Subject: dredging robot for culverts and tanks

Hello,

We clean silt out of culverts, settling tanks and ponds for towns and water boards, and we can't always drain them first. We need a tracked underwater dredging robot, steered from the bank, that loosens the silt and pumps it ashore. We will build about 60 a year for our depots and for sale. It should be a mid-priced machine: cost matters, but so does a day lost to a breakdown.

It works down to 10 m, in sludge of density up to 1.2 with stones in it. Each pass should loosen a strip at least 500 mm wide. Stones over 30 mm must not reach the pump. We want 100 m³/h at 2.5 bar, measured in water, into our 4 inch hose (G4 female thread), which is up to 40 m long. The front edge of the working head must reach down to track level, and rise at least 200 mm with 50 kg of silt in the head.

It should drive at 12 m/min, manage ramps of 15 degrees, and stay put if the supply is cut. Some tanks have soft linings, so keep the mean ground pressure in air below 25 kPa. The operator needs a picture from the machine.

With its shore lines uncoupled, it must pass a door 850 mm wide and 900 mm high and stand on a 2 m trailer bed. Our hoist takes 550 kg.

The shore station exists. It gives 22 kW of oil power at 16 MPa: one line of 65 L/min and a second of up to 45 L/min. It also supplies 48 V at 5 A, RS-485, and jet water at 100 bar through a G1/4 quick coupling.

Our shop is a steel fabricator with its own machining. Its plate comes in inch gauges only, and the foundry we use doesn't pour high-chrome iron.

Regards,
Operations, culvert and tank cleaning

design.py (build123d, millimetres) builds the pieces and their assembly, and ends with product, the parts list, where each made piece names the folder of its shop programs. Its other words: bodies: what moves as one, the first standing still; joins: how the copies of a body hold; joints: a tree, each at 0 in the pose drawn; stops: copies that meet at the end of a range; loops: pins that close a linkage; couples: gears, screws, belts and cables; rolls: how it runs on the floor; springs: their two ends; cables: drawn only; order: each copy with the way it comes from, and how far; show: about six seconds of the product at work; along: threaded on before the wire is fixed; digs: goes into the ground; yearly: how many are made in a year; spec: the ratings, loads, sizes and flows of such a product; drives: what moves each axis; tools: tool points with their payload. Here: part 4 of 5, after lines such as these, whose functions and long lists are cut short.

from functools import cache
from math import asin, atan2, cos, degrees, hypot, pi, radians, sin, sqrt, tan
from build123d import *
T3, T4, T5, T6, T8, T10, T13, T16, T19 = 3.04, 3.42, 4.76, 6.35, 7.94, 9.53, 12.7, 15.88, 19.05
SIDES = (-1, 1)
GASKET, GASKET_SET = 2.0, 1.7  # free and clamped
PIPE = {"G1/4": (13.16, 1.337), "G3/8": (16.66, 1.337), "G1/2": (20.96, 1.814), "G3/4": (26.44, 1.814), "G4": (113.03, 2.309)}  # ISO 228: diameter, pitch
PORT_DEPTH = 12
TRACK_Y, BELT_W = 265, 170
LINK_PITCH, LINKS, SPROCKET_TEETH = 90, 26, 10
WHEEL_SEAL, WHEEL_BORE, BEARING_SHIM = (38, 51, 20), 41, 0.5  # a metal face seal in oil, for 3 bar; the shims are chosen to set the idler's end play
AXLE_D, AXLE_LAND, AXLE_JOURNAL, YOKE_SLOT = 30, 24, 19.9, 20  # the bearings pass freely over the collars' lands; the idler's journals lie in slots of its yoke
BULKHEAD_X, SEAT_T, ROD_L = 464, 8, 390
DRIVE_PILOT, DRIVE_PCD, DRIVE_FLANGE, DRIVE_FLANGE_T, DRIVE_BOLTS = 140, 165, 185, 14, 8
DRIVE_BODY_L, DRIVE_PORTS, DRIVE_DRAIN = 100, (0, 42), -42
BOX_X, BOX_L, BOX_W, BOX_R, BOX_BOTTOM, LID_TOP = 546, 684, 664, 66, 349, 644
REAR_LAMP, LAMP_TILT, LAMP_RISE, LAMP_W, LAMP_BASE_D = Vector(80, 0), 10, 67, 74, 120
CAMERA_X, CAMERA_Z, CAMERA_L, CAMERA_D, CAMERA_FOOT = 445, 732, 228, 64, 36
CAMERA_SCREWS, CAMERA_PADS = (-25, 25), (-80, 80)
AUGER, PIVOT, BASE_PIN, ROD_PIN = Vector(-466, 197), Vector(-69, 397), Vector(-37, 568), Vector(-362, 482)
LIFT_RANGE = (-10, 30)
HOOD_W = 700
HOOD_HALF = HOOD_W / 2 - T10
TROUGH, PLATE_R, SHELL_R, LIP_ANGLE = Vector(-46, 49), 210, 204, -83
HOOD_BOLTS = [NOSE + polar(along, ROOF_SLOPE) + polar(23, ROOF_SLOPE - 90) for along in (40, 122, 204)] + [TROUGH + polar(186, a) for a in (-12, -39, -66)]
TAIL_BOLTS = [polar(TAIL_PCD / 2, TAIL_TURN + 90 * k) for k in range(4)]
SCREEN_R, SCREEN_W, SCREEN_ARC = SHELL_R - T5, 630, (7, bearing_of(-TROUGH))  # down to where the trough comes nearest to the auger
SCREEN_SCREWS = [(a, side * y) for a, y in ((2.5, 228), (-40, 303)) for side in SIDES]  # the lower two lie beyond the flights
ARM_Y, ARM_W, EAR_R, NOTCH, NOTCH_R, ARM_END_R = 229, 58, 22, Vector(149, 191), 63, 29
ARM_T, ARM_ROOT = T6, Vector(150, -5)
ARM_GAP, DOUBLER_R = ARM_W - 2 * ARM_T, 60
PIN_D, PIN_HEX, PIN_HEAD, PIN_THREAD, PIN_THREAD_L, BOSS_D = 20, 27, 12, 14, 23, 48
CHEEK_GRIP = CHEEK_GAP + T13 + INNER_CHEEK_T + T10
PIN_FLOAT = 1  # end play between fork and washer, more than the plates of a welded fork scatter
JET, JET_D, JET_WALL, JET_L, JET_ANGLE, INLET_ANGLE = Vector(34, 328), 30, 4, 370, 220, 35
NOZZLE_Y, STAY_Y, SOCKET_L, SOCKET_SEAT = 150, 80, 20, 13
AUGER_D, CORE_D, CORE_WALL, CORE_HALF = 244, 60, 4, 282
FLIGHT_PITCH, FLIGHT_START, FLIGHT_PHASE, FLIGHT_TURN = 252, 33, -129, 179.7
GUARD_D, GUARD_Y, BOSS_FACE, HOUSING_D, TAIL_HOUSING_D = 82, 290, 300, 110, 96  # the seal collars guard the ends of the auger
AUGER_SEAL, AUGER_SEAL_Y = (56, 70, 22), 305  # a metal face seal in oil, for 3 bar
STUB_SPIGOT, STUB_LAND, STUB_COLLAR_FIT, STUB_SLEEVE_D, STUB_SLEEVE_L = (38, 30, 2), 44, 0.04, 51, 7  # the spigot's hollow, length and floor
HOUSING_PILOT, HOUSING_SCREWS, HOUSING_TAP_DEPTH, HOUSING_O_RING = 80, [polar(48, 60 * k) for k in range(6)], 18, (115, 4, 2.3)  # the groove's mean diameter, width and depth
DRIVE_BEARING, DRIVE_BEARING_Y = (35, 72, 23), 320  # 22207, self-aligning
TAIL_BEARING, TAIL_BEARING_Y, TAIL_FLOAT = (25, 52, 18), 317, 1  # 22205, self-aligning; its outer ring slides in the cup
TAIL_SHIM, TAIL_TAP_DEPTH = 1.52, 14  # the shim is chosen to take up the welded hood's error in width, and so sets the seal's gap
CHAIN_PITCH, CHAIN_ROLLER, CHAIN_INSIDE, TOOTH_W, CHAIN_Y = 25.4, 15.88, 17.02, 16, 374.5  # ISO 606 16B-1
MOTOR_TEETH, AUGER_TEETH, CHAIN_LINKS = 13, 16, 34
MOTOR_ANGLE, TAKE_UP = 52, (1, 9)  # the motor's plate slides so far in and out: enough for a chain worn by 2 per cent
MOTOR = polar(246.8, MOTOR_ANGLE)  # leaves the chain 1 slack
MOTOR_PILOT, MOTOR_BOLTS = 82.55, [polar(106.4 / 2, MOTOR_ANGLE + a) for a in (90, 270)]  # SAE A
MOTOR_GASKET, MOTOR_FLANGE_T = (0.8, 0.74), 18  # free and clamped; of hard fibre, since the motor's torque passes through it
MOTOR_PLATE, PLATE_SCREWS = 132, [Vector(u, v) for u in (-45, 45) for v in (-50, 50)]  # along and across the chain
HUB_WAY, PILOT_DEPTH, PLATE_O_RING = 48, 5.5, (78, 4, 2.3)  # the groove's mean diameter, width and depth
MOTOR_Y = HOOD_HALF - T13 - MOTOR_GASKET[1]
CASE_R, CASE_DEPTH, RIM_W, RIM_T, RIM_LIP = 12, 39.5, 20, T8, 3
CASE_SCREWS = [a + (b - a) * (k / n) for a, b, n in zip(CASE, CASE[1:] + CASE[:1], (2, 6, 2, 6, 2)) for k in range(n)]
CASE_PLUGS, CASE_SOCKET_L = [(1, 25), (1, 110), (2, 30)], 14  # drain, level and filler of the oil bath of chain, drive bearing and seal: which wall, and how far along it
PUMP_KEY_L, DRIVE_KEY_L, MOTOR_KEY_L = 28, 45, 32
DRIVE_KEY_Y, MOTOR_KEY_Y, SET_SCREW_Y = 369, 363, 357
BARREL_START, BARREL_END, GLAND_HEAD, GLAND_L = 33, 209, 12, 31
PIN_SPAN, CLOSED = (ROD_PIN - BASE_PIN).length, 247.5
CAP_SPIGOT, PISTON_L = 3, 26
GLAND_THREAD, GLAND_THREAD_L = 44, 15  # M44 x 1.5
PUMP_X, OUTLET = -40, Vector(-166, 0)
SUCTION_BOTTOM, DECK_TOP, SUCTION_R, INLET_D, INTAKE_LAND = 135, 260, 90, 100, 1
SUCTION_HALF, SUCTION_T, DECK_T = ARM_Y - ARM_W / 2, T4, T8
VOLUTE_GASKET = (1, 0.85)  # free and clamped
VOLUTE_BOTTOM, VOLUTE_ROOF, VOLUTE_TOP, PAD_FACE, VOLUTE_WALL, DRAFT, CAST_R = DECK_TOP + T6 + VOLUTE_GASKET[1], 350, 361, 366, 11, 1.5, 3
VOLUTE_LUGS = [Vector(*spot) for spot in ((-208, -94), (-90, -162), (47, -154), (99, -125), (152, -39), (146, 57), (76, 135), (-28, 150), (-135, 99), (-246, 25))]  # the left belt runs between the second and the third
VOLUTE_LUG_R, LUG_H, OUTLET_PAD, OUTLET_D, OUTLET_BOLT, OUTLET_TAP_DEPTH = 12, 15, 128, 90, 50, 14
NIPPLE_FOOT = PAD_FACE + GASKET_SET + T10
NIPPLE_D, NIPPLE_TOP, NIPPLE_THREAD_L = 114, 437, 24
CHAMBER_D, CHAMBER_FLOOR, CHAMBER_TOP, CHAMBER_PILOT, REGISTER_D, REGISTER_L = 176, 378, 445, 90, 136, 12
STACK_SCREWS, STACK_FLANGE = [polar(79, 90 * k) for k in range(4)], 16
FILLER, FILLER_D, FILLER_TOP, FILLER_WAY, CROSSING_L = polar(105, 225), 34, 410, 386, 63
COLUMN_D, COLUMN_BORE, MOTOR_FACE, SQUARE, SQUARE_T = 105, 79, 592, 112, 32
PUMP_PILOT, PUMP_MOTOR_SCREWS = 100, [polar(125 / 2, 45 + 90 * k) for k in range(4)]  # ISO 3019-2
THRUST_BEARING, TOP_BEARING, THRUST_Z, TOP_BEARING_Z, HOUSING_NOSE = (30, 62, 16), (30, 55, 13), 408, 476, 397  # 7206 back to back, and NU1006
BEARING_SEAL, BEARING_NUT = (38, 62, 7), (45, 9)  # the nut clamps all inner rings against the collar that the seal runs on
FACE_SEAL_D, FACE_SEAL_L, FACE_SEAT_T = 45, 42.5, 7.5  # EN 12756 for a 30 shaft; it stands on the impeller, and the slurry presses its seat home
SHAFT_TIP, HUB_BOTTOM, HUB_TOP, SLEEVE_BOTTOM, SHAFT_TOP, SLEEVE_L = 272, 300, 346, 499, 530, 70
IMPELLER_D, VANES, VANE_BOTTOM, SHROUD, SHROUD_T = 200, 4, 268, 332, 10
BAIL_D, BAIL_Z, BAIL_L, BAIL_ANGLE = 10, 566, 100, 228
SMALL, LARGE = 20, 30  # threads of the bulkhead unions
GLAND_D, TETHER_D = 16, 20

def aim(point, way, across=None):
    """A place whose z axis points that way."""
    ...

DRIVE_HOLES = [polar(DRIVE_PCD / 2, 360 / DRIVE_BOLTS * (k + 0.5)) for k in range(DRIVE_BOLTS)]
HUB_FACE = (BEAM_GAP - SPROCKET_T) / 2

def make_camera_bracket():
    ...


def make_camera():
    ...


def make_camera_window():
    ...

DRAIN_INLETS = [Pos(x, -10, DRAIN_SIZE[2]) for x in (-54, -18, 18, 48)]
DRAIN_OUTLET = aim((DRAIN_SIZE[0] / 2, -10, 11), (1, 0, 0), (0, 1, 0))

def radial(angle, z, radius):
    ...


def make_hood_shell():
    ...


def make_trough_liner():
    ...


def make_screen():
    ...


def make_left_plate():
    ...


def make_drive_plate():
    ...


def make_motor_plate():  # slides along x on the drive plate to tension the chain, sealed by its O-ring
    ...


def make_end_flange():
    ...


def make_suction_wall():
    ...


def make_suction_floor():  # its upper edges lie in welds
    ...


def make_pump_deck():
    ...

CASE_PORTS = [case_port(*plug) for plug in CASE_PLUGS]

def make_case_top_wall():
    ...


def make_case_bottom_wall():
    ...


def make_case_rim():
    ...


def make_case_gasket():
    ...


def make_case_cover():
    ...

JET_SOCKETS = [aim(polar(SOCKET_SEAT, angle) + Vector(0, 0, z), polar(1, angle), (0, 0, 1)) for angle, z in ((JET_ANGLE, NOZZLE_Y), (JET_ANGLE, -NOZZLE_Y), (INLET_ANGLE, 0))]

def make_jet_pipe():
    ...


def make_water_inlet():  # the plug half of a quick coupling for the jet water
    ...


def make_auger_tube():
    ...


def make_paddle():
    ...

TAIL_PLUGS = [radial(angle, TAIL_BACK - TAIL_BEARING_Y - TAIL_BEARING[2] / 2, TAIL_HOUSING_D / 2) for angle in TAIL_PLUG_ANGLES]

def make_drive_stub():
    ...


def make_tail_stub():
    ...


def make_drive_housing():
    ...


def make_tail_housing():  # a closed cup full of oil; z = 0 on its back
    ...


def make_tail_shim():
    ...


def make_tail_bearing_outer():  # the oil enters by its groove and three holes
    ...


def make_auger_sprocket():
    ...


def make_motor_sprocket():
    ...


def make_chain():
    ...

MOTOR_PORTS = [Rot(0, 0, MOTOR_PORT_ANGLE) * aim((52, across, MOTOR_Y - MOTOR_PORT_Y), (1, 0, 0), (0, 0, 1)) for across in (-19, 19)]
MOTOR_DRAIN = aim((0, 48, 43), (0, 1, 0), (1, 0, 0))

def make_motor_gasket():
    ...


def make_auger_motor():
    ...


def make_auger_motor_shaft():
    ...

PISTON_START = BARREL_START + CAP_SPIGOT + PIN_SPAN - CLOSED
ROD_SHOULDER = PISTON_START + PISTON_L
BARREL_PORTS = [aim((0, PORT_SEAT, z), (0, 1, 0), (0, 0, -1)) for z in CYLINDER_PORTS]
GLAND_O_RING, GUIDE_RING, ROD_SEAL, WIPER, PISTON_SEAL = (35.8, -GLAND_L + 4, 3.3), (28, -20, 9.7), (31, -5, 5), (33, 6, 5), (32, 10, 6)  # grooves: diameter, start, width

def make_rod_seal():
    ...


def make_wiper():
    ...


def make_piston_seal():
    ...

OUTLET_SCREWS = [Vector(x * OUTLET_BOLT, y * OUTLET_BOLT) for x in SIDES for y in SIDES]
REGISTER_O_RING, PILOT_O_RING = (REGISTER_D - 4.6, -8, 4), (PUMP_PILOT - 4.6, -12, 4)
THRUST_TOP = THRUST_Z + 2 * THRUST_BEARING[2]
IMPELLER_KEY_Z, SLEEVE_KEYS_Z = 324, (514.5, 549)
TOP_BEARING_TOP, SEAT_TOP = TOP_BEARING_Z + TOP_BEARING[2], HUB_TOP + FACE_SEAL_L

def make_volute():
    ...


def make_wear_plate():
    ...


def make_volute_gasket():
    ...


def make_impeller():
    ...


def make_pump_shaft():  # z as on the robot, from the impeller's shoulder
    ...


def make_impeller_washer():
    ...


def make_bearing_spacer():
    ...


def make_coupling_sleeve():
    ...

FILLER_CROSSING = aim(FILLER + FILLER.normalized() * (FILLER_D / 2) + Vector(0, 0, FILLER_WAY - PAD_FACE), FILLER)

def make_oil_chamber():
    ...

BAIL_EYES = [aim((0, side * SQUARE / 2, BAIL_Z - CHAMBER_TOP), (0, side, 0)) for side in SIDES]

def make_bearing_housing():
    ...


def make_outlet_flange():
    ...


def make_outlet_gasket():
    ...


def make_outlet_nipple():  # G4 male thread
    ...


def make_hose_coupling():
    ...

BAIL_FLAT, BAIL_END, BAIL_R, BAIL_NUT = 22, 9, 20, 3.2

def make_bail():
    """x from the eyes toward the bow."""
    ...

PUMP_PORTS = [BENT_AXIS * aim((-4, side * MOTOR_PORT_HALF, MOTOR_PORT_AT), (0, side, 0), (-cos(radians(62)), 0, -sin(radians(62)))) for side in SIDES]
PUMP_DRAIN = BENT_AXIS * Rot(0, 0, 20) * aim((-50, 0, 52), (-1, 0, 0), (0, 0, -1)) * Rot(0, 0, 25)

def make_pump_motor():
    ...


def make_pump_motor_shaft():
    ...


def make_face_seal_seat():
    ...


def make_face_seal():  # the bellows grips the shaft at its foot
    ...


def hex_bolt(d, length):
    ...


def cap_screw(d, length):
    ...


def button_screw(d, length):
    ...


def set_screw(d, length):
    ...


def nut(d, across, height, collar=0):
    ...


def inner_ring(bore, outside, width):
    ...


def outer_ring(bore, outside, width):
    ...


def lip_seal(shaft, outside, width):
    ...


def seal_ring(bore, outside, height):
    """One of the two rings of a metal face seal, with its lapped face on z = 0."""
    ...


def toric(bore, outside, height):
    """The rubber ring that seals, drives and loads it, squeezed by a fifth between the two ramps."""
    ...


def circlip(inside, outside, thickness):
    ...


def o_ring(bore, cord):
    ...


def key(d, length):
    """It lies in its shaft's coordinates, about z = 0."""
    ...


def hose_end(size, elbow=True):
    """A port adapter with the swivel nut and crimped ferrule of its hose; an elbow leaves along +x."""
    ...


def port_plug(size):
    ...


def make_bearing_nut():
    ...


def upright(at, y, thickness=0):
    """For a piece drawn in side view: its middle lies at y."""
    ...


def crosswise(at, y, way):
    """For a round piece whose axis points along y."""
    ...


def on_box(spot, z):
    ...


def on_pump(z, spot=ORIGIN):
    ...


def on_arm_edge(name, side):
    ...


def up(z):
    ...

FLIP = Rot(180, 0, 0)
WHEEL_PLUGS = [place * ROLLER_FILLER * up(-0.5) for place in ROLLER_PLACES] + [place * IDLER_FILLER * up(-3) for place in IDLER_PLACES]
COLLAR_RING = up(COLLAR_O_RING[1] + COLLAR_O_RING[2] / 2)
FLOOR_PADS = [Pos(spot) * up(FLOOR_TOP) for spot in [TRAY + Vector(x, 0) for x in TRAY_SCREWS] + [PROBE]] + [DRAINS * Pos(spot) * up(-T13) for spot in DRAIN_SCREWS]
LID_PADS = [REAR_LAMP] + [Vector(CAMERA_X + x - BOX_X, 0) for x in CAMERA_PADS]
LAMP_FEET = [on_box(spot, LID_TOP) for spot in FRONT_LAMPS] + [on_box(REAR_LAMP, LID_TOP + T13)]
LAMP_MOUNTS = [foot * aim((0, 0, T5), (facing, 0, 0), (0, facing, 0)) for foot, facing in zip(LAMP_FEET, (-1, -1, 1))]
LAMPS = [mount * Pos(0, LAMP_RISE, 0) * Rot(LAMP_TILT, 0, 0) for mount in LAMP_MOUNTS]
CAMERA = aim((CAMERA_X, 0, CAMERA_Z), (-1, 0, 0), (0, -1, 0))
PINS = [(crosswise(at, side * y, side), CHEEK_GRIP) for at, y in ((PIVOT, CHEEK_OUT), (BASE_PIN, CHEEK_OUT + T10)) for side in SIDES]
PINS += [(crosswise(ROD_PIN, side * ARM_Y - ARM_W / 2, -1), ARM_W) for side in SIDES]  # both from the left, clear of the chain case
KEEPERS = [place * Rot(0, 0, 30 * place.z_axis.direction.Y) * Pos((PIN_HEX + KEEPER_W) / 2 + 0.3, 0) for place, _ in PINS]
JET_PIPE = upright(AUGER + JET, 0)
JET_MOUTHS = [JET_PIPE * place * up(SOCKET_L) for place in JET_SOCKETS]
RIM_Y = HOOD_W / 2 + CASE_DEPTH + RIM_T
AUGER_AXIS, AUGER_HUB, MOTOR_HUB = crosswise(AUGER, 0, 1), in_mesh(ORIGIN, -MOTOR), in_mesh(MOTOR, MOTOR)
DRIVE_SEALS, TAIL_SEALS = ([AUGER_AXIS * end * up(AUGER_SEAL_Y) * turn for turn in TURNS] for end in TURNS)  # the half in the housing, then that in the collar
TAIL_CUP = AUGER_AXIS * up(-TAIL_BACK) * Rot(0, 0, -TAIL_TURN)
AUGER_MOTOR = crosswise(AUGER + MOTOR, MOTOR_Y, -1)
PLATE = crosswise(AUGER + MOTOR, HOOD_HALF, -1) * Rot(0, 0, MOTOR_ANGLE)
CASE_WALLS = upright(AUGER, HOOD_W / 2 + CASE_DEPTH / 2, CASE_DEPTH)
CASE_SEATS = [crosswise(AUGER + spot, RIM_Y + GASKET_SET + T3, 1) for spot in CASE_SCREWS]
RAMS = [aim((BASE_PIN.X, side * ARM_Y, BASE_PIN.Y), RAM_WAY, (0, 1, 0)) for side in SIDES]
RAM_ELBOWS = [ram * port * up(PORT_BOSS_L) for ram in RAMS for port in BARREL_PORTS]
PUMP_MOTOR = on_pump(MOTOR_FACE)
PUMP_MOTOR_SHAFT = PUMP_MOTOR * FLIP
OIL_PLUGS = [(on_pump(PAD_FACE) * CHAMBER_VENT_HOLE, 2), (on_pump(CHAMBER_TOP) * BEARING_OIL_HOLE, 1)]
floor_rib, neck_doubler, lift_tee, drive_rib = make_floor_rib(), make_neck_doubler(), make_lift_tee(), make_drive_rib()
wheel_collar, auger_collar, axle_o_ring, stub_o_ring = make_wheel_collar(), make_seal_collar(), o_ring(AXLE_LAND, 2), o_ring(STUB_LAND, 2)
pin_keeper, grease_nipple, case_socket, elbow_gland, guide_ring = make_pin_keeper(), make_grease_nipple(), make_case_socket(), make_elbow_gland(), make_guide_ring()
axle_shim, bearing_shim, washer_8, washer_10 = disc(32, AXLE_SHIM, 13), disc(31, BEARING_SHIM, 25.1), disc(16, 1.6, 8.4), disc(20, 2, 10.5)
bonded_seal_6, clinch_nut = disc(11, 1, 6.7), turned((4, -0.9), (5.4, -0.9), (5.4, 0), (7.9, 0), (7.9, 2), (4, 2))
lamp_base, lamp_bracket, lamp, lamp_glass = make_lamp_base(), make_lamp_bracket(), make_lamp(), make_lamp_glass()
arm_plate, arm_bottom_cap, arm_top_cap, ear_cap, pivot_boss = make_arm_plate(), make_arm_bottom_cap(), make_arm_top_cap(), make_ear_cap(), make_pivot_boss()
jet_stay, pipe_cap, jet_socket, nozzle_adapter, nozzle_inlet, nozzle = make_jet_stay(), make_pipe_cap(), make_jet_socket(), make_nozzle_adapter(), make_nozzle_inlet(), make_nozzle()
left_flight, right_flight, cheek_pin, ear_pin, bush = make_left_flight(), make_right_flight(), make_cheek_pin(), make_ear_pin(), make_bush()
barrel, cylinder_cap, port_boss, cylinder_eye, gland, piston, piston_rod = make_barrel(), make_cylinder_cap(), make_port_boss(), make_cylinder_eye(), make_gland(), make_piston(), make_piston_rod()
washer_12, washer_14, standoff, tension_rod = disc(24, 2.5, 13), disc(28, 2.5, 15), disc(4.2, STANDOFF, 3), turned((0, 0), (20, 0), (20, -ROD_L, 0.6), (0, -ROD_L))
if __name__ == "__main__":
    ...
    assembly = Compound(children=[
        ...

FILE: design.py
        *[place * lamp_bracket for place in LAMP_MOUNTS],  # Lamp bracket
        *[place * up(2 * T5) * hex_bolt(8, 25) for place in LAMP_FEET[:2]],  # Front lamp bolt
        LAMP_FEET[2] * up(2 * T5) * hex_bolt(8, 20),  # Rear lamp bolt-1
        *[place * lamp for place in LAMPS],  # Lamp
        *[place * up(68) * lamp_glass for place in LAMPS],  # Lamp glass
        *[place * aim((side * (LAMP_W / 2 + T5), 0, 0), (side, 0, 0)) * button_screw(6, 12) for place in LAMPS for side in SIDES],  # Lamp screw
        upright(Vector(CAMERA_X, LID_TOP + T13), 0) * make_camera_bracket(),  # Camera bracket-1
        CAMERA * make_camera(),  # Camera-1
        CAMERA * up(CAMERA_L / 2 - 6) * make_camera_window(),  # Camera window-1
        *[Pos(CAMERA_X + x, 0, CAMERA_Z - CAMERA_FOOT - T3) * FLIP * button_screw(6, 12) for x in CAMERA_SCREWS],  # Camera screw
        *[on_box(spot, LID_TOP + T13 + T3) * hex_bolt(8, 12) for spot in LID_PADS[1:]],  # Camera bolt
        upright(AUGER, 0) * make_hood_shell(),  # Hood shell-1
        upright(AUGER, HOOD_HALF + T10 / 2, T10) * make_drive_plate(),  # Drive plate-1
        upright(AUGER, T19 / 2 - HOOD_HALF, T19) * make_end_flange(),  # End flange-1
        upright(AUGER, -HOOD_HALF - T10 / 2, T10) * make_left_plate(),  # Left plate-1
        *[crosswise(AUGER + spot, -HOOD_W / 2, -1) * washer_14 for spot in HOOD_BOLTS],  # Hood washer
        *[crosswise(AUGER + spot, -HOOD_W / 2 - 2.5, -1) * hex_bolt(14, 30) for spot in HOOD_BOLTS],  # Hood bolt
        upright(AUGER, T19 / 2) * make_trough_liner(),  # Trough liner-1
        upright(AUGER + TROUGH, 0) * make_screen(),  # Screen-1
        *[upright(AUGER + TROUGH, 0) * radial(a, y, SCREEN_R - T5 - 0.06) * FLIP * hex_bolt(5, 10) for a, y in SCREEN_SCREWS],  # Screen bolt
        *[upright(AUGER, side * (ARM_Y + face * (ARM_W - ARM_T) / 2), ARM_T) * arm_plate for side in SIDES for face in SIDES],  # Arm plate
        *[upright(AUGER, side * (ARM_Y + face * (ARM_GAP - T19) / 2), T19) * neck_doubler for side in SIDES for face in SIDES],  # Neck doubler
        *[on_arm_edge("Arm bottom cap", side) * arm_bottom_cap for side in SIDES],  # Arm bottom cap
        *[on_arm_edge("Arm top cap", side) * arm_top_cap for side in SIDES],  # Arm top cap
        *[on_arm_edge("Ear cap", side) * ear_cap for side in SIDES],  # Ear cap
        *[crosswise(PIVOT, side * ARM_Y, side) * pivot_boss for side in SIDES],  # Pivot boss
        on_pump(SUCTION_BOTTOM) * make_suction_floor(),  # Suction floor-1
        on_pump(SUCTION_BOTTOM + SUCTION_T) * make_suction_wall(),  # Suction wall-1
        on_pump(DECK_TOP - DECK_T) * make_pump_deck(),  # Pump deck-1
        *[upright(AUGER, side * STAY_Y, T8) * jet_stay for side in SIDES],  # Jet stay
        JET_PIPE * make_jet_pipe(),  # Jet pipe-1
        *[crosswise(AUGER + JET, side * JET_L / 2, side) * pipe_cap for side in SIDES],  # Pipe cap
        *[JET_PIPE * place * jet_socket for place in JET_SOCKETS],  # Jet socket
        *[place * nozzle_adapter for place in JET_MOUTHS[:2]],  # Nozzle adapter
        JET_MOUTHS[2] * make_water_inlet(),  # Water inlet-1
        *[place * up(20) * nozzle_inlet for place in JET_MOUTHS[:2]],  # Nozzle inlet
        *[place * up(20) * nozzle for place in JET_MOUTHS[:2]],  # Nozzle
        CASE_WALLS * make_case_top_wall(),  # Case top wall-1
        CASE_WALLS * make_case_bottom_wall(),  # Case bottom wall-1
        *[CASE_WALLS * place * case_socket for place in CASE_PORTS],  # Case socket
        *[CASE_WALLS * place * up(CASE_SOCKET_L) * port_plug("G1/4") for place in CASE_PORTS],  # Case plug
        upright(AUGER, RIM_Y - RIM_T / 2, RIM_T) * make_case_rim(),  # Case rim-1
        upright(AUGER, RIM_Y + GASKET_SET / 2, GASKET) * make_case_gasket(),  # Case gasket-1
        upright(AUGER, RIM_Y + GASKET_SET + T3 / 2, T3) * make_case_cover(),  # Case cover-1
        *[place * bonded_seal_6 for place in CASE_SEATS],  # Case screw seal
        *[place * up(1) * button_screw(6, 12) for place in CASE_SEATS],  # Case screw
        AUGER_AXIS * up(BOSS_FACE) * make_drive_housing(),  # Drive housing-1
        AUGER_AXIS * up(HOOD_HALF - HOUSING_O_RING[2] / 2) * o_ring(112, 3),  # Drive O-ring-1
        *[AUGER_AXIS * Pos(spot) * up(HOOD_W / 2) * hex_bolt(8, 25) for spot in HOUSING_SCREWS],  # Housing screw
        *[place * seal_ring(*AUGER_SEAL) for place in DRIVE_SEALS],  # Drive seal
        *[place * toric(*AUGER_SEAL) for place in DRIVE_SEALS + TAIL_SEALS],  # Auger toric
        *[places[1] * auger_collar for places in (DRIVE_SEALS, TAIL_SEALS)],  # Seal collar
        *[places[1] * COLLAR_RING * stub_o_ring for places in (DRIVE_SEALS, TAIL_SEALS)],  # Stub O-ring
        AUGER_AXIS * up(DRIVE_BEARING_Y) * inner_ring(*DRIVE_BEARING),  # Drive bearing inner-1
        AUGER_AXIS * up(DRIVE_BEARING_Y) * outer_ring(*DRIVE_BEARING),  # Drive bearing outer-1
        AUGER_AXIS * up(DRIVE_BEARING_Y + DRIVE_BEARING[2]) * circlip(64, 75, 2.5),  # Drive circlip-1
        AUGER_AXIS * up(DRIVE_BEARING_Y + DRIVE_BEARING[2]) * circlip(33, 43, 1.5),  # Stub circlip-1
        TAIL_CUP * make_tail_housing(),  # Tail housing-1
        *[TAIL_CUP * place * up(-1) * set_screw(10, 10) for place in TAIL_PLUGS],  # Tail plug

        upright(AUGER, TAIL_SHIM / 2 - HOOD_HALF, TAIL_SHIM) * make_tail_shim(),  # Tail shim-1
        *[place * seal_ring(*AUGER_SEAL) for place in TAIL_SEALS],  # Tail seal
        AUGER_AXIS * FLIP * up(TAIL_BEARING_Y) * inner_ring(*TAIL_BEARING),  # Tail bearing inner-1
        AUGER_AXIS * FLIP * up(TAIL_BEARING_Y) * make_tail_bearing_outer(),  # Tail bearing outer-1
        *[crosswise(AUGER + spot, -HOOD_W / 2, -1) * washer_12 for spot in TAIL_BOLTS],  # Tail washer
        *[crosswise(AUGER + spot, -HOOD_W / 2 - 2.5, -1) * hex_bolt(12, 25) for spot in TAIL_BOLTS],  # Tail bolt
        AUGER_AXIS * make_auger_tube(),  # Auger tube-1
        AUGER_HUB * up(CORE_HALF) * make_drive_stub(),  # Drive stub-1
        AUGER_AXIS * FLIP * up(CORE_HALF) * make_tail_stub(),  # Tail stub-1
        *[AUGER_AXIS * up(k * FLIGHT_PITCH / 2 - FLIGHT_START - FLIGHT_PITCH) * Rot(0, 0, FLIGHT_PHASE + 180 * k) * left_flight for k in range(2)],  # Left flight
        *[AUGER_AXIS * up(k * FLIGHT_PITCH / 2 + FLIGHT_START) * Rot(0, 0, FLIGHT_PHASE + 180 * k) * right_flight for k in range(2)],  # Right flight
        AUGER_AXIS * Rot(0, 0, FLIGHT_PHASE) * aim(((AUGER_D + CORE_D) / 4, 0, 0), (0, 1, 0), (1, 0, 0)) * make_paddle(),  # Paddle-1
        AUGER_HUB * up(DRIVE_KEY_Y) * key(35, DRIVE_KEY_L),  # Auger key-1
        AUGER_HUB * up(CHAIN_Y) * make_auger_sprocket(),  # Auger sprocket-1
        AUGER_MOTOR * make_auger_motor(),  # Auger motor-1
        MOTOR_HUB * up(MOTOR_Y) * make_auger_motor_shaft(),  # Auger motor shaft-1
        upright(AUGER + MOTOR, MOTOR_Y + MOTOR_GASKET[1] / 2, MOTOR_GASKET[0]) * make_motor_gasket(),  # Motor gasket-1
        PLATE * make_motor_plate(),  # Motor plate-1
        PLATE * up(PLATE_O_RING[2] / 2) * o_ring(75, 3),  # Plate O-ring-1
        *[PLATE * Pos(spot) * up(T13) * washer_10 for spot in PLATE_SCREWS],  # Plate washer
        *[PLATE * Pos(spot) * up(T13 + 2) * hex_bolt(10, 25) for spot in PLATE_SCREWS],  # Plate screw
        *[AUGER_MOTOR * Pos(spot) * up(MOTOR_FLANGE_T) * Rot(0, 0, MOTOR_ANGLE) * hex_bolt(12, 30) for spot in MOTOR_BOLTS],  # Motor bolt
        MOTOR_HUB * up(MOTOR_KEY_Y) * key(25, MOTOR_KEY_L),  # Motor key-1
        MOTOR_HUB * up(CHAIN_Y) * make_motor_sprocket(),  # Motor sprocket-1
        *[hub * aim((0, d / 2 + 8, SET_SCREW_Y), (0, 1, 0)) * set_screw(6, 8) for hub, d in ((AUGER_HUB, 35), (MOTOR_HUB, 25))],  # Hub screw
        upright(AUGER, CHAIN_Y) * make_chain(),  # Chain-1
        *[AUGER_MOTOR * place * hose_end("G1/2", False) for place in MOTOR_PORTS],  # Auger fitting
        AUGER_MOTOR * MOTOR_DRAIN * hose_end("G1/4"),  # Auger drain elbow-1
        *[place * cheek_pin for place, _ in PINS[:4]],  # Cheek pin
        *[place * ear_pin for place, _ in PINS[4:]],  # Ear pin
        *[place * FLIP * up(grip + PIN_FLOAT) * washer_14 for place, grip in PINS],  # Pin washer
        *[place * FLIP * up(grip + PIN_FLOAT + 2.5) * nut(PIN_THREAD, 21, 12.8, 4.2) for place, grip in PINS],  # Pin nut
        *[place * FLIP * up(grip + PIN_FLOAT + PIN_THREAD_L) * grease_nipple for place, grip in PINS],  # Grease nipple
        *[place * pin_keeper for place in KEEPERS],  # Pin keeper
        *[crosswise(at, side * ARM_Y, side) * bush for at in (PIVOT, BASE_PIN, ROD_PIN) for side in SIDES],  # Bush
        *[ram * barrel for ram in RAMS],  # Barrel
        *[ram * cylinder_cap for ram in RAMS],  # Cylinder cap
        *[ram * port * port_boss for ram in RAMS for port in BARREL_PORTS],  # Port boss
        *[ram * aim((0, 0, z), (1, 0, 0), (0, 0, way)) * cylinder_eye for z, way in ((0, 1), (PIN_SPAN, -1)) for ram in RAMS],  # Cylinder eye
        *[ram * up(BARREL_END) * gland for ram in RAMS],  # Gland
        *[ram * up(BARREL_END + GLAND_O_RING[1] + GLAND_O_RING[2] / 2) * o_ring(35, 2.5) for ram in RAMS],  # Gland O-ring
        *[ram * up(BARREL_END) * make_rod_seal() for ram in RAMS],  # Rod seal
        *[ram * up(BARREL_END) * guide_ring for ram in RAMS],  # Guide ring
        *[ram * up(BARREL_END) * make_wiper() for ram in RAMS],  # Wiper
        *[ram * up(PISTON_START) * piston for ram in RAMS],  # Piston
        *[ram * up(PISTON_START) * make_piston_seal() for ram in RAMS],  # Piston seal
        *[ram * up(ROD_SHOULDER) * piston_rod for ram in RAMS],  # Piston rod
        *[place * hose_end("G1/4") for place in RAM_ELBOWS],  # Cylinder elbow
        on_pump(DECK_TOP) * make_wear_plate(),  # Wear plate-1
        on_pump(VOLUTE_BOTTOM - sum(VOLUTE_GASKET) / 2) * make_volute_gasket(),  # Volute gasket-1
        on_pump(VOLUTE_BOTTOM) * make_volute(),  # Volute-1
        *[on_pump(VOLUTE_BOTTOM + LUG_H, spot) * cap_screw(8, 30) for spot in VOLUTE_LUGS],  # Volute screw
        on_pump(PAD_FACE) * make_oil_chamber(),  # Oil chamber-1
        on_pump(FILLER_TOP, FILLER) * port_plug("G1/4"),  # Filler plug-1
        on_pump(PAD_FACE) * FILLER_CROSSING * up(-1) * set_screw(8, 8),  # Crossing plug-1
        *[place * up(-depth) * set_screw(10, 10) for place, depth in OIL_PLUGS],  # Oil plug
        on_pump(SEAT_TOP - FACE_SEAT_T) * make_face_seal_seat(),  # Face seal seat-1
        on_pump(HUB_TOP) * make_face_seal(),  # Face seal-1
        on_pump(CHAMBER_TOP) * make_bearing_housing(),  # Bearing housing-1
        on_pump(CHAMBER_TOP + REGISTER_O_RING[1] + REGISTER_O_RING[2] / 2) * o_ring(131, 3),  # Housing O-ring-1
        *[on_pump(CHAMBER_TOP + STACK_FLANGE, spot) * cap_screw(8, 110) for spot in STACK_SCREWS],  # Pump screw
        on_pump(HUB_TOP) * make_pump_shaft(),  # Pump shaft-1
        *[on_pump(THRUST_Z + k * THRUST_BEARING[2]) * inner_ring(*THRUST_BEARING) for k in range(2)],  # Thrust bearing inner
        *[on_pump(THRUST_Z + k * THRUST_BEARING[2]) * outer_ring(*THRUST_BEARING) for k in range(2)],  # Thrust bearing outer
        on_pump(TOP_BEARING_Z) * inner_ring(*TOP_BEARING),  # Top bearing inner-1
        on_pump(TOP_BEARING_Z) * outer_ring(*TOP_BEARING),  # Top bearing outer-1
        on_pump(THRUST_TOP) * make_bearing_spacer(),  # Bearing spacer-1
        on_pump(TOP_BEARING_TOP) * make_bearing_nut(),  # Bearing nut-1
        on_pump(THRUST_Z - 2.15) * FLIP * lip_seal(*BEARING_SEAL),  # Bearing seal-1
        on_pump(THRUST_Z - 2) * circlip(55, 65, 2),  # Housing circlip-1
        *[on_pump(z) * key(25, PUMP_KEY_L) for z in (IMPELLER_KEY_Z, *SLEEVE_KEYS_Z)],  # Pump key
        on_pump(SHROUD) * make_impeller(),  # Impeller-1
        on_pump(HUB_BOTTOM) * FLIP * make_impeller_washer(),  # Impeller washer-1
        on_pump(HUB_BOTTOM - T6) * FLIP * nut(16, 24, 14.8, 4.8),  # Impeller nut-1
        on_pump(SLEEVE_BOTTOM) * make_coupling_sleeve(),  # Coupling sleeve-1
        PUMP_MOTOR * make_pump_motor(),  # Pump motor-1
        PUMP_MOTOR_SHAFT * make_pump_motor_shaft(),  # Pump motor shaft-1
        PUMP_MOTOR * up(PILOT_O_RING[1] + PILOT_O_RING[2] / 2) * o_ring(95, 3),  # Motor O-ring-1
        *[on_pump(MOTOR_FACE + 18, spot) * cap_screw(10, 35) for spot in PUMP_MOTOR_SCREWS],  # Pump motor screw
        *[PUMP_MOTOR * place * hose_end("G3/4") for place in PUMP_PORTS],  # Pump elbow
        PUMP_MOTOR * PUMP_DRAIN * hose_end("G1/2"),  # Pump drain elbow-1
        on_pump(BAIL_Z) * Rot(0, -BAIL_ANGLE, 0) * make_bail(),  # Bail-1
        *[on_pump(CHAMBER_TOP) * place * nut(6, 10, BAIL_NUT) for place in BAIL_EYES],  # Bail nut
        *[on_pump(CHAMBER_TOP) * place * up(BAIL_NUT + 0.4 * BAIL_D) * button_screw(6, 16) for place in BAIL_EYES],  # Bail screw
        on_pump(PAD_FACE - (GASKET - GASKET_SET) / 2, OUTLET) * make_outlet_gasket(),  # Outlet gasket-1
        on_pump(PAD_FACE + GASKET_SET, OUTLET) * make_outlet_flange(),  # Outlet flange-1
        on_pump(NIPPLE_FOOT, OUTLET) * make_outlet_nipple(),  # Outlet nipple-1
        *[on_pump(NIPPLE_FOOT, OUTLET + spot) * cap_screw(8, 20) for spot in OUTLET_SCREWS],  # Outlet screw
        on_pump(NIPPLE_TOP - NIPPLE_THREAD_L, OUTLET) * make_hose_coupling(),  # Hose coupling-1
    ])


# ---- The product ----

BLACK, YELLOW, LEMON, ORANGE, GREEN = "#141414 paint", "#e0a21c paint", "#d2bb28 paint", "#cf4420 paint", "#69b67c paint"
S235, S355, C45, CRMO, IRON, INOX = "mild steel S235", "structural steel S355", "steel C45", "alloy steel 42CrMo4", "cast iron", "stainless steel 304"


def made(material, finish, *names, **more):
    return {name: {"folder": name.lower().replace(" ", "_"), "material": material, "finish": finish, **more} for name in names}


def bought(label, *names, **more):
    return {name: {"bought": label, **more} for name in names}


def thread(male, d, pitch, place, start, end):
    return {"male": male, "d": d, "pitch": pitch, "from": list((place * up(start)).position), "to": list((place * up(end)).position)}


def sockets(d, pitch, places, depth):
    return [thread(False, d, pitch, place, 0, -depth) for place in places]


def port_stud(size):
    return [thread(True, *PIPE[size], Pos(), 0, 1 - PORT_DEPTH)]


def fitting(label, size, grams, *names):
    return bought(f"{label} {size}", *names, material=S235, finish="zinc steel", grams=grams, threads=port_stud(size))


def stainless(label, *names):
    return bought(label, *names, material=INOX, finish="stainless steel")


def high_tensile(label, *names):
    return bought(f"{label} 10.9", *names, finish="zinc steel")


def seal(label, *names):
    return bought(label, *names, material="rubber NBR", finish="black rubber")


def bearing(label, name, grams):
    return {f"{name} {ring}": {"bought": label, "material": "bearing steel 100Cr6", "finish": "steel", "grams": share * grams} for ring, share in (("inner", 0.35), ("outer", 0.65))}


TRAVEL_DRIVE = "hydraulic travel motor 12.56 mL/rev with planetary gears 36.96:1, counterbalance valve and parking brake 10 N m on the motor's shaft, applied by springs and freed by drive pressure"
ORBITAL_MOTOR, PISTON_MOTOR = "orbital hydraulic motor 200 mL/rev 16 MPa", "bent-axis hydraulic motor 28 mL/rev 16 MPa"
LED_LAMP, HD_CAMERA, ROTARY_NOZZLE = "underwater LED lamp 24 V 18 W IP68", "underwater HD camera 24 V 4 W IP68", "rotary nozzle G1/4"
FACE_SEAL = "mechanical face seal 30 mm silicon carbide"
WHEEL_FACE_SEAL, AUGER_FACE_SEAL = ("metal face seal (duo-cone) {}x{}x{}, 3 bar".format(*sizes) for sizes in (WHEEL_SEAL, AUGER_SEAL))
PIECES = {
    **made(S235, BLACK, "Beam top", "Spring bulkhead", "Cover post", "Tow bar", "Tow eye"),
    **made(S355, BLACK, "Cross tube", "Inner beam plate", "Outer beam plate", "Track cover", "Idler yoke", "Yoke pad"),
    **made(S235, YELLOW, "Lid flange", "Foot pad", "Weld pad", "Cheek cap", "Outlet flange", "Lid prop"),
    **made(S235, YELLOW, "Wall boss", threads=sockets(GLAND_D, 1.5, [up(T16)], T16)),
    **made(S355, YELLOW, "Pedestal", "Box floor", "Floor rib", "Front wall", "Rear wall", "Lid", "Outer cheek", "Inner cheek", "Pin boss", "Wall stiffener", "Pin keeper"),
    **made(C45, BLACK, "Roller", "Track sprocket"),
    **made(S235, "zinc steel", "Spring seat"),
    **made("ductile iron", BLACK, "Idler"),
    **made("spring steel", BLACK, "Recoil spring"),  # the grade is 54SiCr6, hardened and tempered
    **made("rubber NBR", "black rubber", "Lid gasket", "Case gasket", "Outlet gasket", "Manifold gasket", "Volute gasket"),
    **made("aluminium 6061-T6", "aluminium", "Manifold"),
    **made("aluminium 5052-H32", "aluminium", "Electronics tray"),
    **made("FR4", "green", "Driver board"),
    **made(INOX, "stainless steel", "Roller axle", "Lamp base", "Lamp bracket", "Camera bracket", "Bail", "Impeller washer"),
    **made(INOX, "stainless steel", "Pump shaft", threads=[thread(True, 16, 2, up(-HUB_TOP), SHAFT_TIP, HUB_BOTTOM - 3), thread(True, 30, 1.5, up(-HUB_TOP), TOP_BEARING_TOP + 1, SLEEVE_BOTTOM)]),
    **made(S235, ORANGE, "End flange", "Screen", "Arm bottom cap", "Arm top cap", "Ear cap", "Suction wall", "Jet stay", "Jet pipe", "Pipe cap",
           "Jet socket", "Case top wall", "Case bottom wall", "Case rim", "Case cover", "Case socket"),
    **made(S355, ORANGE, "Trough liner", "Suction floor", "Pump deck", "Motor plate", "Hood shell", "Drive plate", "Left plate", "Arm plate", "Neck doubler", "Pivot boss", "Drive housing", "Tail housing"),
    **made(S355, BLACK, "Auger tube", "Drive stub", "Tail stub", "Left flight", "Right flight", "Paddle"),
    **made(C45, "blackened steel", "Coupling sleeve", "Bearing spacer"),
    **made(CRMO, "blackened steel", "Auger sprocket", "Motor sprocket"),
    **made(CRMO, "blackened steel", "Cheek pin", threads=[thread(True, PIN_THREAD, 2, up(-CHEEK_GRIP - PIN_FLOAT), -4, -PIN_THREAD_L)]),
    **made(CRMO, "blackened steel", "Ear pin", threads=[thread(True, PIN_THREAD, 2, up(-ARM_W - PIN_FLOAT), -4, -PIN_THREAD_L)]),
    **made("phosphor bronze", "bronze", "Bush", "Guide block"),
    **made(S355, GREEN, "Cylinder cap", "Port boss", "Cylinder eye"),
    **made(S355, GREEN, "Barrel", threads=sockets(GLAND_THREAD, 1.5, [up(BARREL_END)], GLAND_THREAD_L)),
    **made("ductile iron", GREEN, "Gland", threads=[thread(True, GLAND_THREAD, 1.5, Pos(), -3, -GLAND_THREAD_L)]),
    **made("ductile iron", "cast iron", "Piston", threads=sockets(16, 1.5, [up(PISTON_L)], PISTON_L)),
    **made(S355, "chrome", "Piston rod", threads=[thread(True, 16, 1.5, Pos(), -3, 2 - PISTON_L)]),
    **made("wear steel 450 HB", LEMON, "Wear plate"),
    **made(IRON, LEMON, "Oil chamber", "Bearing housing"),
    **made("ductile iron", LEMON, "Volute"),
    **made(CRMO, LEMON, "Impeller"),
    **made(S235, YELLOW, "Outlet nipple", threads=[thread(True, *PIPE["G4"], up(NIPPLE_TOP - NIPPLE_FOOT), 0, 4 - NIPPLE_THREAD_L)]),
    **made(S355, BLACK, "Drive rib", "Wheel collar", "Seal collar"),
    **made(CRMO, "zinc steel", "Idler axle"),
    **made(INOX, "stainless steel", "Tail shim"),
    **bought(f"rubber track {BELT_W} x {LINK_PITCH} x {LINKS} with steel cords and links", "Rubber track", material="rubber NR", finish="#141414 rubber", grams=15000),
    **bought(TRAVEL_DRIVE, "Travel motor", material=IRON, finish=BLACK, grams=11000,  # with 1 kg for the brake
             threads=sockets(10, 1.5, [Pos(spot) * FLIP for spot in DRIVE_HOLES], DRIVE_FLANGE_T) + sockets(*PIPE["G3/8"], [Pos(x, 0, -DRIVE_BODY_L) * FLIP for x in DRIVE_PORTS], PORT_DEPTH + 3)
             + sockets(*PIPE["G1/4"], [Pos(DRIVE_DRAIN, 0, -DRIVE_BODY_L) * FLIP], PORT_DEPTH + 3)),
    **bought(TRAVEL_DRIVE, "Travel hub", material=IRON, finish=BLACK, grams=7000, threads=sockets(10, 1.5, [Pos(spot) * up(HUB_FACE) for spot in DRIVE_HOLES], DRIVE_FLANGE_T)),
    **bought(ORBITAL_MOTOR, "Auger motor", material=IRON, finish=BLACK, grams=7300,
             threads=sockets(*PIPE["G1/2"], MOTOR_PORTS, PORT_DEPTH + 3) + sockets(*PIPE["G1/4"], [MOTOR_DRAIN], PORT_DEPTH + 3)),
    **bought(ORBITAL_MOTOR, "Auger motor shaft", material=CRMO, finish="steel", grams=420),
    **bought(PISTON_MOTOR, "Pump motor", material=IRON, finish="#c4c4c0 paint", grams=8600, threads=sockets(*PIPE["G3/4"], PUMP_PORTS, PORT_DEPTH + 3) + sockets(*PIPE["G1/2"], [PUMP_DRAIN], PORT_DEPTH + 3)),
    **bought(PISTON_MOTOR, "Pump motor shaft", material=CRMO, finish="steel", grams=410),
    **bought(f"roller chain 16B-1, {CHAIN_LINKS} links", "Chain", material=C45, finish="blackened steel", grams=2330),
    **bought("proportional solenoid valve 4/3 ISO 4401-03 24 V 17 W, 0.86 A coils, spring centred with A and B to T", "Solenoid valve", material=IRON, finish="#30507c paint", grams=1950),
    **bought("dual counterbalance valve, vented, pilot ratio 3:1, 21 MPa, sandwich ISO 4401-03", "Lift check valve", material=IRON, finish="blackened steel", grams=1600),
    **bought("cross-port relief valve 14 MPa, sandwich ISO 4401-03", "Auger relief valve", material=IRON, finish="blackened steel", grams=1200),
    **bought("pressure compensator with shuttle, sandwich ISO 4401-03", "Track compensator", material=IRON, finish="blackened steel", grams=1000),
    **bought("distributor block, four ports G1/4 and one G3/8", "Drain block", material="aluminium 6061-T6", finish="aluminium",
             threads=sockets(*PIPE["G1/4"], DRAIN_INLETS, PORT_DEPTH + 3) + sockets(*PIPE["G3/8"], [DRAIN_OUTLET], PORT_DEPTH + 1)),
    **bought("DC converter 48 V to 24 V 240 W", "Converter", material="aluminium A380", finish="aluminium", grams=300),
    **bought("terminal block with fuse 48 V 6.3 A", "Terminal block", material="PA6-GF30 V0", finish="grey plastic", grams=90),
    **bought("leak probe for oil and water: float switch with reed contact, 5 V", "Leak probe", material="PA6", finish="black plastic", grams=20),
    **bought(LED_LAMP, "Lamp", material=INOX, finish="stainless steel", grams=800, threads=sockets(6, 1, [aim((side * LAMP_W / 2, 0, 0), (side, 0, 0)) for side in SIDES], 12)),
    **bought(LED_LAMP, "Lamp glass", material="glass", finish="#20262c plastic", grams=45),
    **bought(HD_CAMERA, "Camera", material=INOX, finish="stainless steel", grams=1500, threads=sockets(6, 1, [aim((0, -CAMERA_FOOT, z), (0, -1, 0)) for z in CAMERA_SCREWS], 12)),
    **bought(HD_CAMERA, "Camera window", material="glass", finish="#20262c plastic", grams=17),
    **bought("cable gland M16x1.5 IP68, long thread", "Cable gland", material=INOX, finish="stainless steel", grams=40, threads=[thread(True, GLAND_D, 1.5, Pos(), 0, -14)]),
    **bought("cable gland M16x1.5 IP68, 90 degrees", "Elbow gland", material=INOX, finish="stainless steel", grams=70, threads=[thread(True, GLAND_D, 1.5, Pos(), 0, -12)]),
    **bought("relief valve for underwater housings M16x1.5, opens outward at 0.3 bar, with a knob to bleed it", "Box relief valve", material="stainless steel 316", finish="blackened steel", grams=110,
             threads=[thread(True, GLAND_D, 1.5, Pos(), 0, -12)]),
    **bought("wet-mate supply socket, 8 pins, 48 V 10 A", "Tether connector", material="stainless steel 316", finish="stainless steel", grams=150, threads=[thread(True, TETHER_D, 1.5, Pos(), 0, -18)]),
    **bought("bulkhead union M20x1.5 with hose ends", "Small union", material=INOX, finish="stainless steel", grams=170, threads=[thread(True, SMALL, 1.5, Pos(), 0, -20)]),
    **bought("bulkhead tee M20x1.5 with hose ends", "Lift tee", material=INOX, finish="stainless steel", grams=260, threads=[thread(True, SMALL, 1.5, Pos(), 0, -20)]),
    **bought("bulkhead union M30x2 with hose ends", "Large union", material=INOX, finish="stainless steel", grams=380, threads=[thread(True, LARGE, 2, Pos(), 0, -20)]),
    **bought("bulkhead locknut M30x2", "Large union nut", material=INOX, finish="stainless steel", threads=sockets(LARGE, 2, [up(10)], 10)),
    **fitting("hose end, swivel elbow with adapter", "G1/4", 90, "Cylinder elbow", "Auger drain elbow", "Travel drain elbow"),
    **fitting("hose end, swivel elbow with adapter", "G3/8", 130, "Travel elbow", "Manifold elbow"),
    **fitting("hose end, swivel elbow with adapter", "G1/2", 210, "Pump drain elbow"),
    **fitting("hose end, straight with adapter", "G1/2", 180, "Auger fitting"),
    **fitting("hose end, swivel elbow with adapter", "G3/4", 400, "Pump elbow"),
    **fitting("hose end, straight with adapter", "G3/8", 110, "Manifold fitting", "Drain outlet"),
    **fitting("hose end, straight with adapter", "G1/4", 70, "Drain fitting"),
    **fitting("port plug", "G3/8", 40, "Gallery plug"),
    **bought("port plug G1/4", "Filler plug", material=S235, finish=LEMON, threads=port_stud("G1/4")),
    **bought("port plug G1/4", "Case plug", material=S235, finish=ORANGE, threads=port_stud("G1/4")),
    **bought("grease nipple DIN 71412 A M8x1", "Grease nipple", material=INOX, finish="stainless steel", threads=[thread(True, 8, 1, Pos(), 0, -5.5)]),
    **bought("self-locking slotted nut M30x1.5 with nylon insert", "Bearing nut", material=C45, finish="steel", threads=sockets(30, 1.5, [up(BEARING_NUT[1])], BEARING_NUT[1])),
    **bought("rod guide ring 25x28x9.7, split", "Guide ring", material="POM", finish="black plastic", flexible=True),
    **bought("hexagon nipple G1/4", "Nozzle adapter", material=INOX, finish="stainless steel", threads=port_stud("G1/4") + [thread(True, *PIPE["G1/4"], up(20), 0, PORT_DEPTH + 3)]),
    **bought("quick-coupling plug G1/4", "Water inlet", material=INOX, finish="stainless steel", threads=port_stud("G1/4")),
    **bought(ROTARY_NOZZLE, "Nozzle inlet", material="brass CW617N", finish="brass", threads=sockets(*PIPE["G1/4"], [FLIP], 22)),
    **bought(ROTARY_NOZZLE, "Nozzle", material="PA6-GF30", finish="black plastic", grams=150),
    **bought("hose coupling 4 in with G4 female thread", "Hose coupling", material="aluminium A356", finish="aluminium", threads=sockets(*PIPE["G4"], [FLIP], NIPPLE_THREAD_L + 1)),
    **bought(FACE_SEAL + ", seat", "Face seal seat", material="rubber NBR", finish="dark grey rubber", grams=25),
    **bought(FACE_SEAL + ", bellows with spring", "Face seal", material="rubber NBR", finish="black rubber", grams=90),
    **bought(WHEEL_FACE_SEAL, "Wheel seal", material=IRON, finish="cast iron"), **seal(WHEEL_FACE_SEAL, "Wheel toric"),
    **bought(AUGER_FACE_SEAL, "Drive seal", "Tail seal", material=IRON, finish="cast iron"), **seal(AUGER_FACE_SEAL, "Auger toric"), **seal("lip seal 38x62x7 NBR", "Bearing seal"),
    **bought(f"ORING {AXLE_LAND}x2", "Axle O-ring"), **bought(f"ORING {STUB_LAND}x2", "Stub O-ring"), **bought("ORING 112x3", "Drive O-ring"),
    **seal("rod seal 25x31x5 NBR", "Rod seal"), **seal("wiper seal 25x33x5 NBR", "Wiper"), **seal("piston seal 40x32x6 NBR", "Piston seal"),
    **bought("ORING 35x2.5", "Gland O-ring"), **bought("ORING 131x3", "Housing O-ring"), **bought("ORING 95x3", "Motor O-ring"), **bought("ORING 75x3", "Plate O-ring"),
    **seal("SAE A flange gasket 0.8, compressed aramid fibre bound with NBR", "Motor gasket"),
    **stainless("bonded seal M6, 6.7x11x1", "Case screw seal"), **stainless("shim ring 13x32x0.5", "Axle shim"), **stainless("shim ring 25x31x0.5", "Bearing shim"), **stainless("large washer ISO 7093, 13x37x3", "Guide washer"),
    **bought("BEARING 6005", "Wheel bearing inner", "Wheel bearing outer", clearance="C4"), **bearing("tapered roller bearing 32005", "Idler bearing", 115), **bearing("spherical roller bearing 22205 W33", "Tail bearing", 180),
    **bearing("spherical roller bearing 22207", "Drive bearing", 430), **bearing("angular-contact ball bearing 7206", "Thrust bearing", 200), **bearing("cylindrical roller bearing NU1006 C4", "Top bearing", 130),
    **bought("circlip DIN 472 72x2.5", "Drive circlip", material="spring steel", finish="blackened steel", flexible=True),
    **bought("circlip DIN 472 62x2", "Housing circlip", material="spring steel", finish="blackened steel", flexible=True),
    **bought("circlip DIN 471 35x1.5", "Stub circlip", material="spring steel", finish="blackened steel", flexible=True),
    **bought(f"parallel key DIN 6885 8x7x{PUMP_KEY_L}", "Pump key", material=C45, finish="steel"), **bought(f"parallel key DIN 6885 10x8x{DRIVE_KEY_L}", "Auger key", material=C45, finish="steel"),
    **bought(f"parallel key DIN 6885 8x7x{MOTOR_KEY_L}", "Motor key", material=CRMO, finish="steel"),
    **bought("ISO4017 M5x10", "Screen bolt", finish=ORANGE), **stainless("ISO4017 M8x12", "Camera bolt"), **stainless("ISO4017 M8x20", "Rear lamp bolt"), **stainless("ISO4017 M8x25", "Front lamp bolt"), **bought("ISO4017 M8x25", "Housing screw"),
    **bought("ISO4017 M8x16", "Lid bolt", finish="blackened steel"), **high_tensile("ISO4017 M12x20", "Foot bolt"), **stainless("ISO4017 M12x25", "Roller bolt"), **high_tensile("ISO4017 M12x30", "Motor bolt"),
    **high_tensile("ISO4017 M10x25", "Plate screw"), **bought("hardened washer ISO 7089, 10.5x20x2, 300 HV", "Plate washer", material=C45, finish="zinc steel"), **bought("ISO7089 M8", "Cover washer", finish="blackened steel"),
    **bought("ISO4017 M12x25", "Tail bolt", finish="blackened steel"), **bought("ISO4017 M14x30", "Hood bolt", finish="blackened steel"),
    **bought("ISO4762 M3x6", "Board screw"), **bought("ISO4762 M4x8", "Unit screw"), **bought("ISO4762 M5x90", "Stack screw"),
    **bought("ISO4762 M8x12", "Tray screw"), **bought("ISO4762 M8x16", "Probe screw"), **stainless("ISO4762 M8x20", "Outlet screw"), **stainless("ISO4762 M8x40", "Drain screw"),
    **bought("ISO4762 M6x16", "Manifold screw"), **stainless("ISO4762 M8x110", "Pump screw"),
    **high_tensile("ISO4762 M10x20", "Travel screw"), **high_tensile("ISO4762 M10x30", "Sprocket screw"), **bought("ISO4762 M10x35", "Pump motor screw", finish="blackened steel"),
    **stainless("ISO4762 M8x30", "Volute screw"), **stainless("ISO4762 M12x30", "Idler screw"), **stainless("ISO4026 M6x8", "Wheel plug"), **stainless("ISO4026 M10x10", "Oil plug", "Tail plug"),
    **stainless("ISO7380 M6x12", "Lamp screw", "Camera screw", "Case screw"), **stainless("ISO7380 M6x16", "Bail screw"), **stainless("ISO4035 M6", "Bail nut"), **bought("ISO7380 M8x16", "Cover screw", finish="blackened steel"),
    **bought("ISO4026 M6x8", "Hub screw"), **bought("ISO4026 M8x8", "Crossing plug", material=INOX, finish=LEMON), **stainless(f"ROD M20x{ROD_L}", "Tension rod"), **bought("STANDOFF M3x8", "Standoff"), **bought("CLINCH M4", "Clinch nut"),
    **stainless("ISO4032 M20", "Tension nut"), **stainless("ISO4035 M20", "Lock nut"), **stainless("ISO4035 M20x1.5", "Small union nut", "Connector nut"), **stainless("ISO4035 M16x1.5", "Gland nut"),
    **stainless("ISO7040 M14", "Pin nut"), **stainless("ISO7040 M16", "Impeller nut"), **bought("ISO7089 M12", "Tail washer"), **bought("ISO7089 M14", "Hood washer"), **stainless("ISO7089 M14", "Pin washer"),
}

def of(name, group=0, size=1):
    """The names of one set of a piece's copies; the left side's come first."""
    return [f"{name}-{group * size + k + 1}" for k in range(size)]


def one(*names, group=0):
    return [copy for name in names for copy in of(name, group)]


def every(name, count):
    return of(name, 0, count)


def joined(how, hub, *others):
    return [[hub, other, how] for other in others]


def put(copies, way=None, travel=100):
    step = {"put": [copies] if isinstance(copies, str) else copies}
    return {**step, "from": list(way), "travel": travel} if way is not None else step


def steer(copies, *moves):
    return {"put": [copies] if isinstance(copies, str) else copies, "path": [list(move) for move in moves]}


def group(name, steps, way, travel):
    return [{"group": name, "steps": steps}, put("@" + name, way, travel)]


def rings(name, number=1):
    return [f"{name} inner-{number}", f"{name} outer-{number}"]


def way_of(place):
    return list(place.z_axis.direction)


def hinge(name, on, at, y, **more):
    return {"name": name, "type": "hinge", "on": on, "moves": name, "at": [at.X, y, at.Y], "axis": [0, 1, 0], **more}


UP, DOWN, FRONT, REAR, LEFT, RIGHT = (0, 0, 1), (0, 0, -1), (-1, 0, 0), (1, 0, 0), (0, -1, 0), (0, 1, 0)
HANDS = [(k, side, name, (0, side, 0), (0, -side, 0)) for k, (side, name) in enumerate(zip(SIDES, ("left", "right")))]  # with the ways outward and inward
HOOD_PIECES = {
    1: ["Hood shell", "Drive plate", "End flange", "Left plate", "Screen", "Suction floor", "Suction wall", "Pump deck", "Jet pipe", "Case top wall", "Case bottom wall", "Case rim", "Case gasket", "Case cover",
        "Drive housing", "Drive bearing outer", "Drive circlip", "Tail housing", "Tail bearing outer", "Auger motor", "Chain", "Auger drain elbow", "Wear plate", "Volute", "Oil chamber", "Filler plug",
        "Crossing plug", "Face seal seat", "Bearing housing", "Housing O-ring", "Top bearing outer", "Housing circlip", "Pump motor", "Pump drain elbow", "Bail", "Outlet flange", "Outlet nipple", "Hose coupling", "Water inlet",
        "Motor gasket", "Motor O-ring", "Outlet gasket", "Trough liner", "Motor plate", "Plate O-ring", "Volute gasket", "Bearing seal", "Drive O-ring", "Tail shim"],
    2: ["Arm bottom cap", "Arm top cap", "Ear cap", "Pivot boss", "Jet stay", "Pipe cap", "Nozzle inlet", "Nozzle", "Tail plug", "Motor bolt", "Oil plug", "Auger fitting", "Ear pin", "Bush",
        "Thrust bearing outer", "Pump elbow", "Bail screw", "Bail nut", "Nozzle adapter"],
    3: ["Jet socket", "Case socket", "Case plug"],
    4: ["Screen bolt", "Arm plate", "Neck doubler", "Tail washer", "Tail bolt", "Plate washer", "Plate screw", "Pump screw", "Pump motor screw", "Outlet screw"],
    len(VOLUTE_LUGS): ["Volute screw"],
    len(HOOD_BOLTS): ["Hood washer", "Hood bolt"],
    len(CASE_SCREWS): ["Case screw seal", "Case screw"],
}
AUGER_WELDMENT = one("Drive stub", "Tail stub", "Paddle") + every("Left flight", 2) + every("Right flight", 2)
DRIVE_HALVES, TAIL_HALVES = ([of(name, k) + of("Auger toric", 2 * end + k) for k in range(2)] for end, name in enumerate(("Drive seal", "Tail seal")))  # in the housing, and in the collar
LID_WELD_PADS = every("Weld pad", len(FLOOR_PADS) + len(LID_PADS))[len(FLOOR_PADS):]
BODIES = {
    "frame": ["Cross tube-1"],
    "lift": [copy for count, names in HOOD_PIECES.items() for name in names for copy in every(name, count)] + [copy for name in ("Pin washer", "Pin nut", "Pin keeper", "Grease nipple") for copy in of(name, 2, 2)]
    + every("Housing screw", len(HOUSING_SCREWS)) + DRIVE_HALVES[0] + TAIL_HALVES[0],
    "auger": AUGER_WELDMENT + one("Auger tube", "Auger key", "Auger sprocket", "Hub screw", "Stub circlip", "Drive bearing inner", "Tail bearing inner")
    + every("Seal collar", 2) + every("Stub O-ring", 2) + DRIVE_HALVES[1] + TAIL_HALVES[1],
    "auger motor": one("Auger motor shaft", "Motor key", "Motor sprocket") + ["Hub screw-2"],
    "impeller": one("Pump shaft", "Impeller", "Impeller washer", "Impeller nut", "Coupling sleeve", "Pump motor shaft", "Bearing spacer", "Bearing nut", "Top bearing inner", "Face seal")
    + every("Thrust bearing inner", 2) + every("Pump key", 3),
}
JOINTS = [
    hinge("lift", "frame", PIVOT, 0, range=list(LIFT_RANGE), holds_by=["Barrel-1", "Piston-1"]),  # the counterbalance valve holds it, by the oil between barrel and piston
    hinge("auger", "lift", AUGER, 0),
    hinge("auger motor", "lift", AUGER + MOTOR, HOOD_HALF),
    {"name": "impeller", "type": "hinge", "on": "lift", "moves": "impeller", "at": [PUMP_X, 0, THRUST_TOP], "axis": list(DOWN)},
]
# Steel pieces are MIG welded, and each weldment is painted afterwards.
# Screws without a locknut, the pistons and the glands are set with thread locker; plugs, and screws that end in the volute or the chain case, with sealant.
# Travel drives, sprockets, auger motor, its plate and the box's feet hold by friction on bare faces: their 10.9 screws are zinc-flake coated, M10 at 65 N m and M12 at 100.
# Wheels, tail cup, chain case and both rooms of the pump are filled with gear oil at their plugs; it also wets the lapped faces of the seals.
JOINS = [
    *joined("weld", "Tow bar-1", "Tow eye-1", "Cross tube-2"),
    *joined("weld", "Box floor-1", "Front wall-1", "Rear wall-1", *every("Floor rib", 2), *every("Weld pad", len(FLOOR_PADS)), "Lid prop-1"),
    *[join for k in range(2) for join in joined("weld", *of("Floor rib", k), "Front wall-1", *of("Wall stiffener", k), *of("Foot pad", k, 2))],
    *joined("weld", "Front wall-1", "Rear wall-1", "Lid flange-1", *every("Outer cheek", 2), *every("Inner cheek", 2), *every("Wall stiffener", 2), *every("Wall boss", 3)),
    *joined("weld", "Lid flange-1", "Rear wall-1", "Box floor-1"),
    *joined("weld", "Lid-1", *LID_WELD_PADS),
    *joined("press", "Electronics tray-1", *every("Standoff", 4), *every("Clinch nut", 4)),
    *joined("weld", "Hood shell-1", *one("Drive plate", "End flange", "Trough liner", "Suction floor", "Suction wall", "Pump deck"), *every("Arm plate", 4), *every("Neck doubler", 4), *every("Jet stay", 2)),
    *joined("weld", "Trough liner-1", "Drive plate-1", "End flange-1"),
    *joined("weld", "Suction wall-1", "Suction floor-1", "Pump deck-1"),
    *joined("weld", "Jet pipe-1", *every("Jet stay", 2), *every("Pipe cap", 2), *every("Jet socket", 3)),
    *joined("weld", "Drive plate-1", "Case top wall-1", "Case bottom wall-1"),
    *joined("weld", "Case rim-1", "Case top wall-1", "Case bottom wall-1"),
    *joined("weld", "Case bottom wall-1", *every("Case socket", 2)), *joined("weld", "Case top wall-1", "Case socket-3"),
    *joined("weld", "Arm plate-2", "Pin keeper-5"), *joined("weld", "Arm plate-3", "Pin keeper-6"),
    *joined("press", "Drive housing-1", "Drive bearing outer-1", DRIVE_HALVES[0][1]), *joined("press", "Tail housing-1", TAIL_HALVES[0][1]),
    *joined("press", "Drive stub-1", "Drive bearing inner-1", "Seal collar-1"), *joined("press", "Tail stub-1", "Tail bearing inner-1", "Seal collar-2"),
    *joined("press", "Seal collar-1", DRIVE_HALVES[1][1]), *joined("press", "Seal collar-2", TAIL_HALVES[1][1]),
    *joined("weld", "Auger tube-1", *AUGER_WELDMENT),
    *joined("weld", "Left flight-2", "Left flight-1", "Paddle-1"),
    *joined("weld", "Right flight-1", "Right flight-2", "Paddle-1"),
    *joined("press", "Pump shaft-1", "Top bearing inner-1", "Face seal-1", *every("Thrust bearing inner", 2)),
    *joined("press", "Bearing housing-1", "Top bearing outer-1", "Bearing seal-1", *every("Thrust bearing outer", 2)),
    *joined("press", "Oil chamber-1", "Face seal seat-1"),
    *joined("weld", "Outlet flange-1", "Outlet nipple-1"),
]


def collar_steps(name, collar, o_ring_copy, half, way):
    """A collar takes its O-ring and its half of the seal, which come from that way, on the bench."""
    return {"group": name, "steps": [put(collar), put(o_ring_copy, way, 30), put(half, way, 30)]}


def wheel(name, number, wheel_copy, axle_copy, bearings, outward, inward, shims=()):
    """Joins a roller or idler to its bearings and seals, and gives the steps that build it, and the copies that stand still with its axle."""
    (inner, outer), collars, o_rings, plug = zip(*bearings), of("Wheel collar", number, 2), of("Axle O-ring", number, 2), of("Wheel plug", number)
    halves = [one("Wheel seal", "Wheel toric", group=4 * number + k) for k in range(4)]
    turning, standing, ways = halves[::2], halves[1::2], (outward, inward)
    BODIES[name] = [wheel_copy, *outer, *turning[0], *turning[1], *plug]
    JOINS.extend(joined("press", wheel_copy, *outer, *[half[1] for half in turning]) + joined("press", axle_copy, *inner, *collars))
    JOINS.extend([collar, half[1], "press"] for collar, half in zip(collars, standing))
    steps = [put(wheel_copy), put(bearings[0], outward, 45), *[put(shim, inward, 60) for shim in shims[:1]], put(axle_copy, inward, 130), *[put(shim, inward, 70) for shim in shims[1:]], put(bearings[1], inward, 60)]
    for k, way in enumerate(ways):
        steps += [put(turning[k], way, 35), collar_steps(f"{name} collar {k + 1}", collars[k], o_rings[k], standing[k], ways[1 - k]), put(f"@{name} collar {k + 1}", way, 40)]
    return steps + [put(plug, way_of(WHEEL_PLUGS[number]), 15)], [axle_copy, *inner, *shims, *collars, *o_rings, *standing[0], *standing[1]]
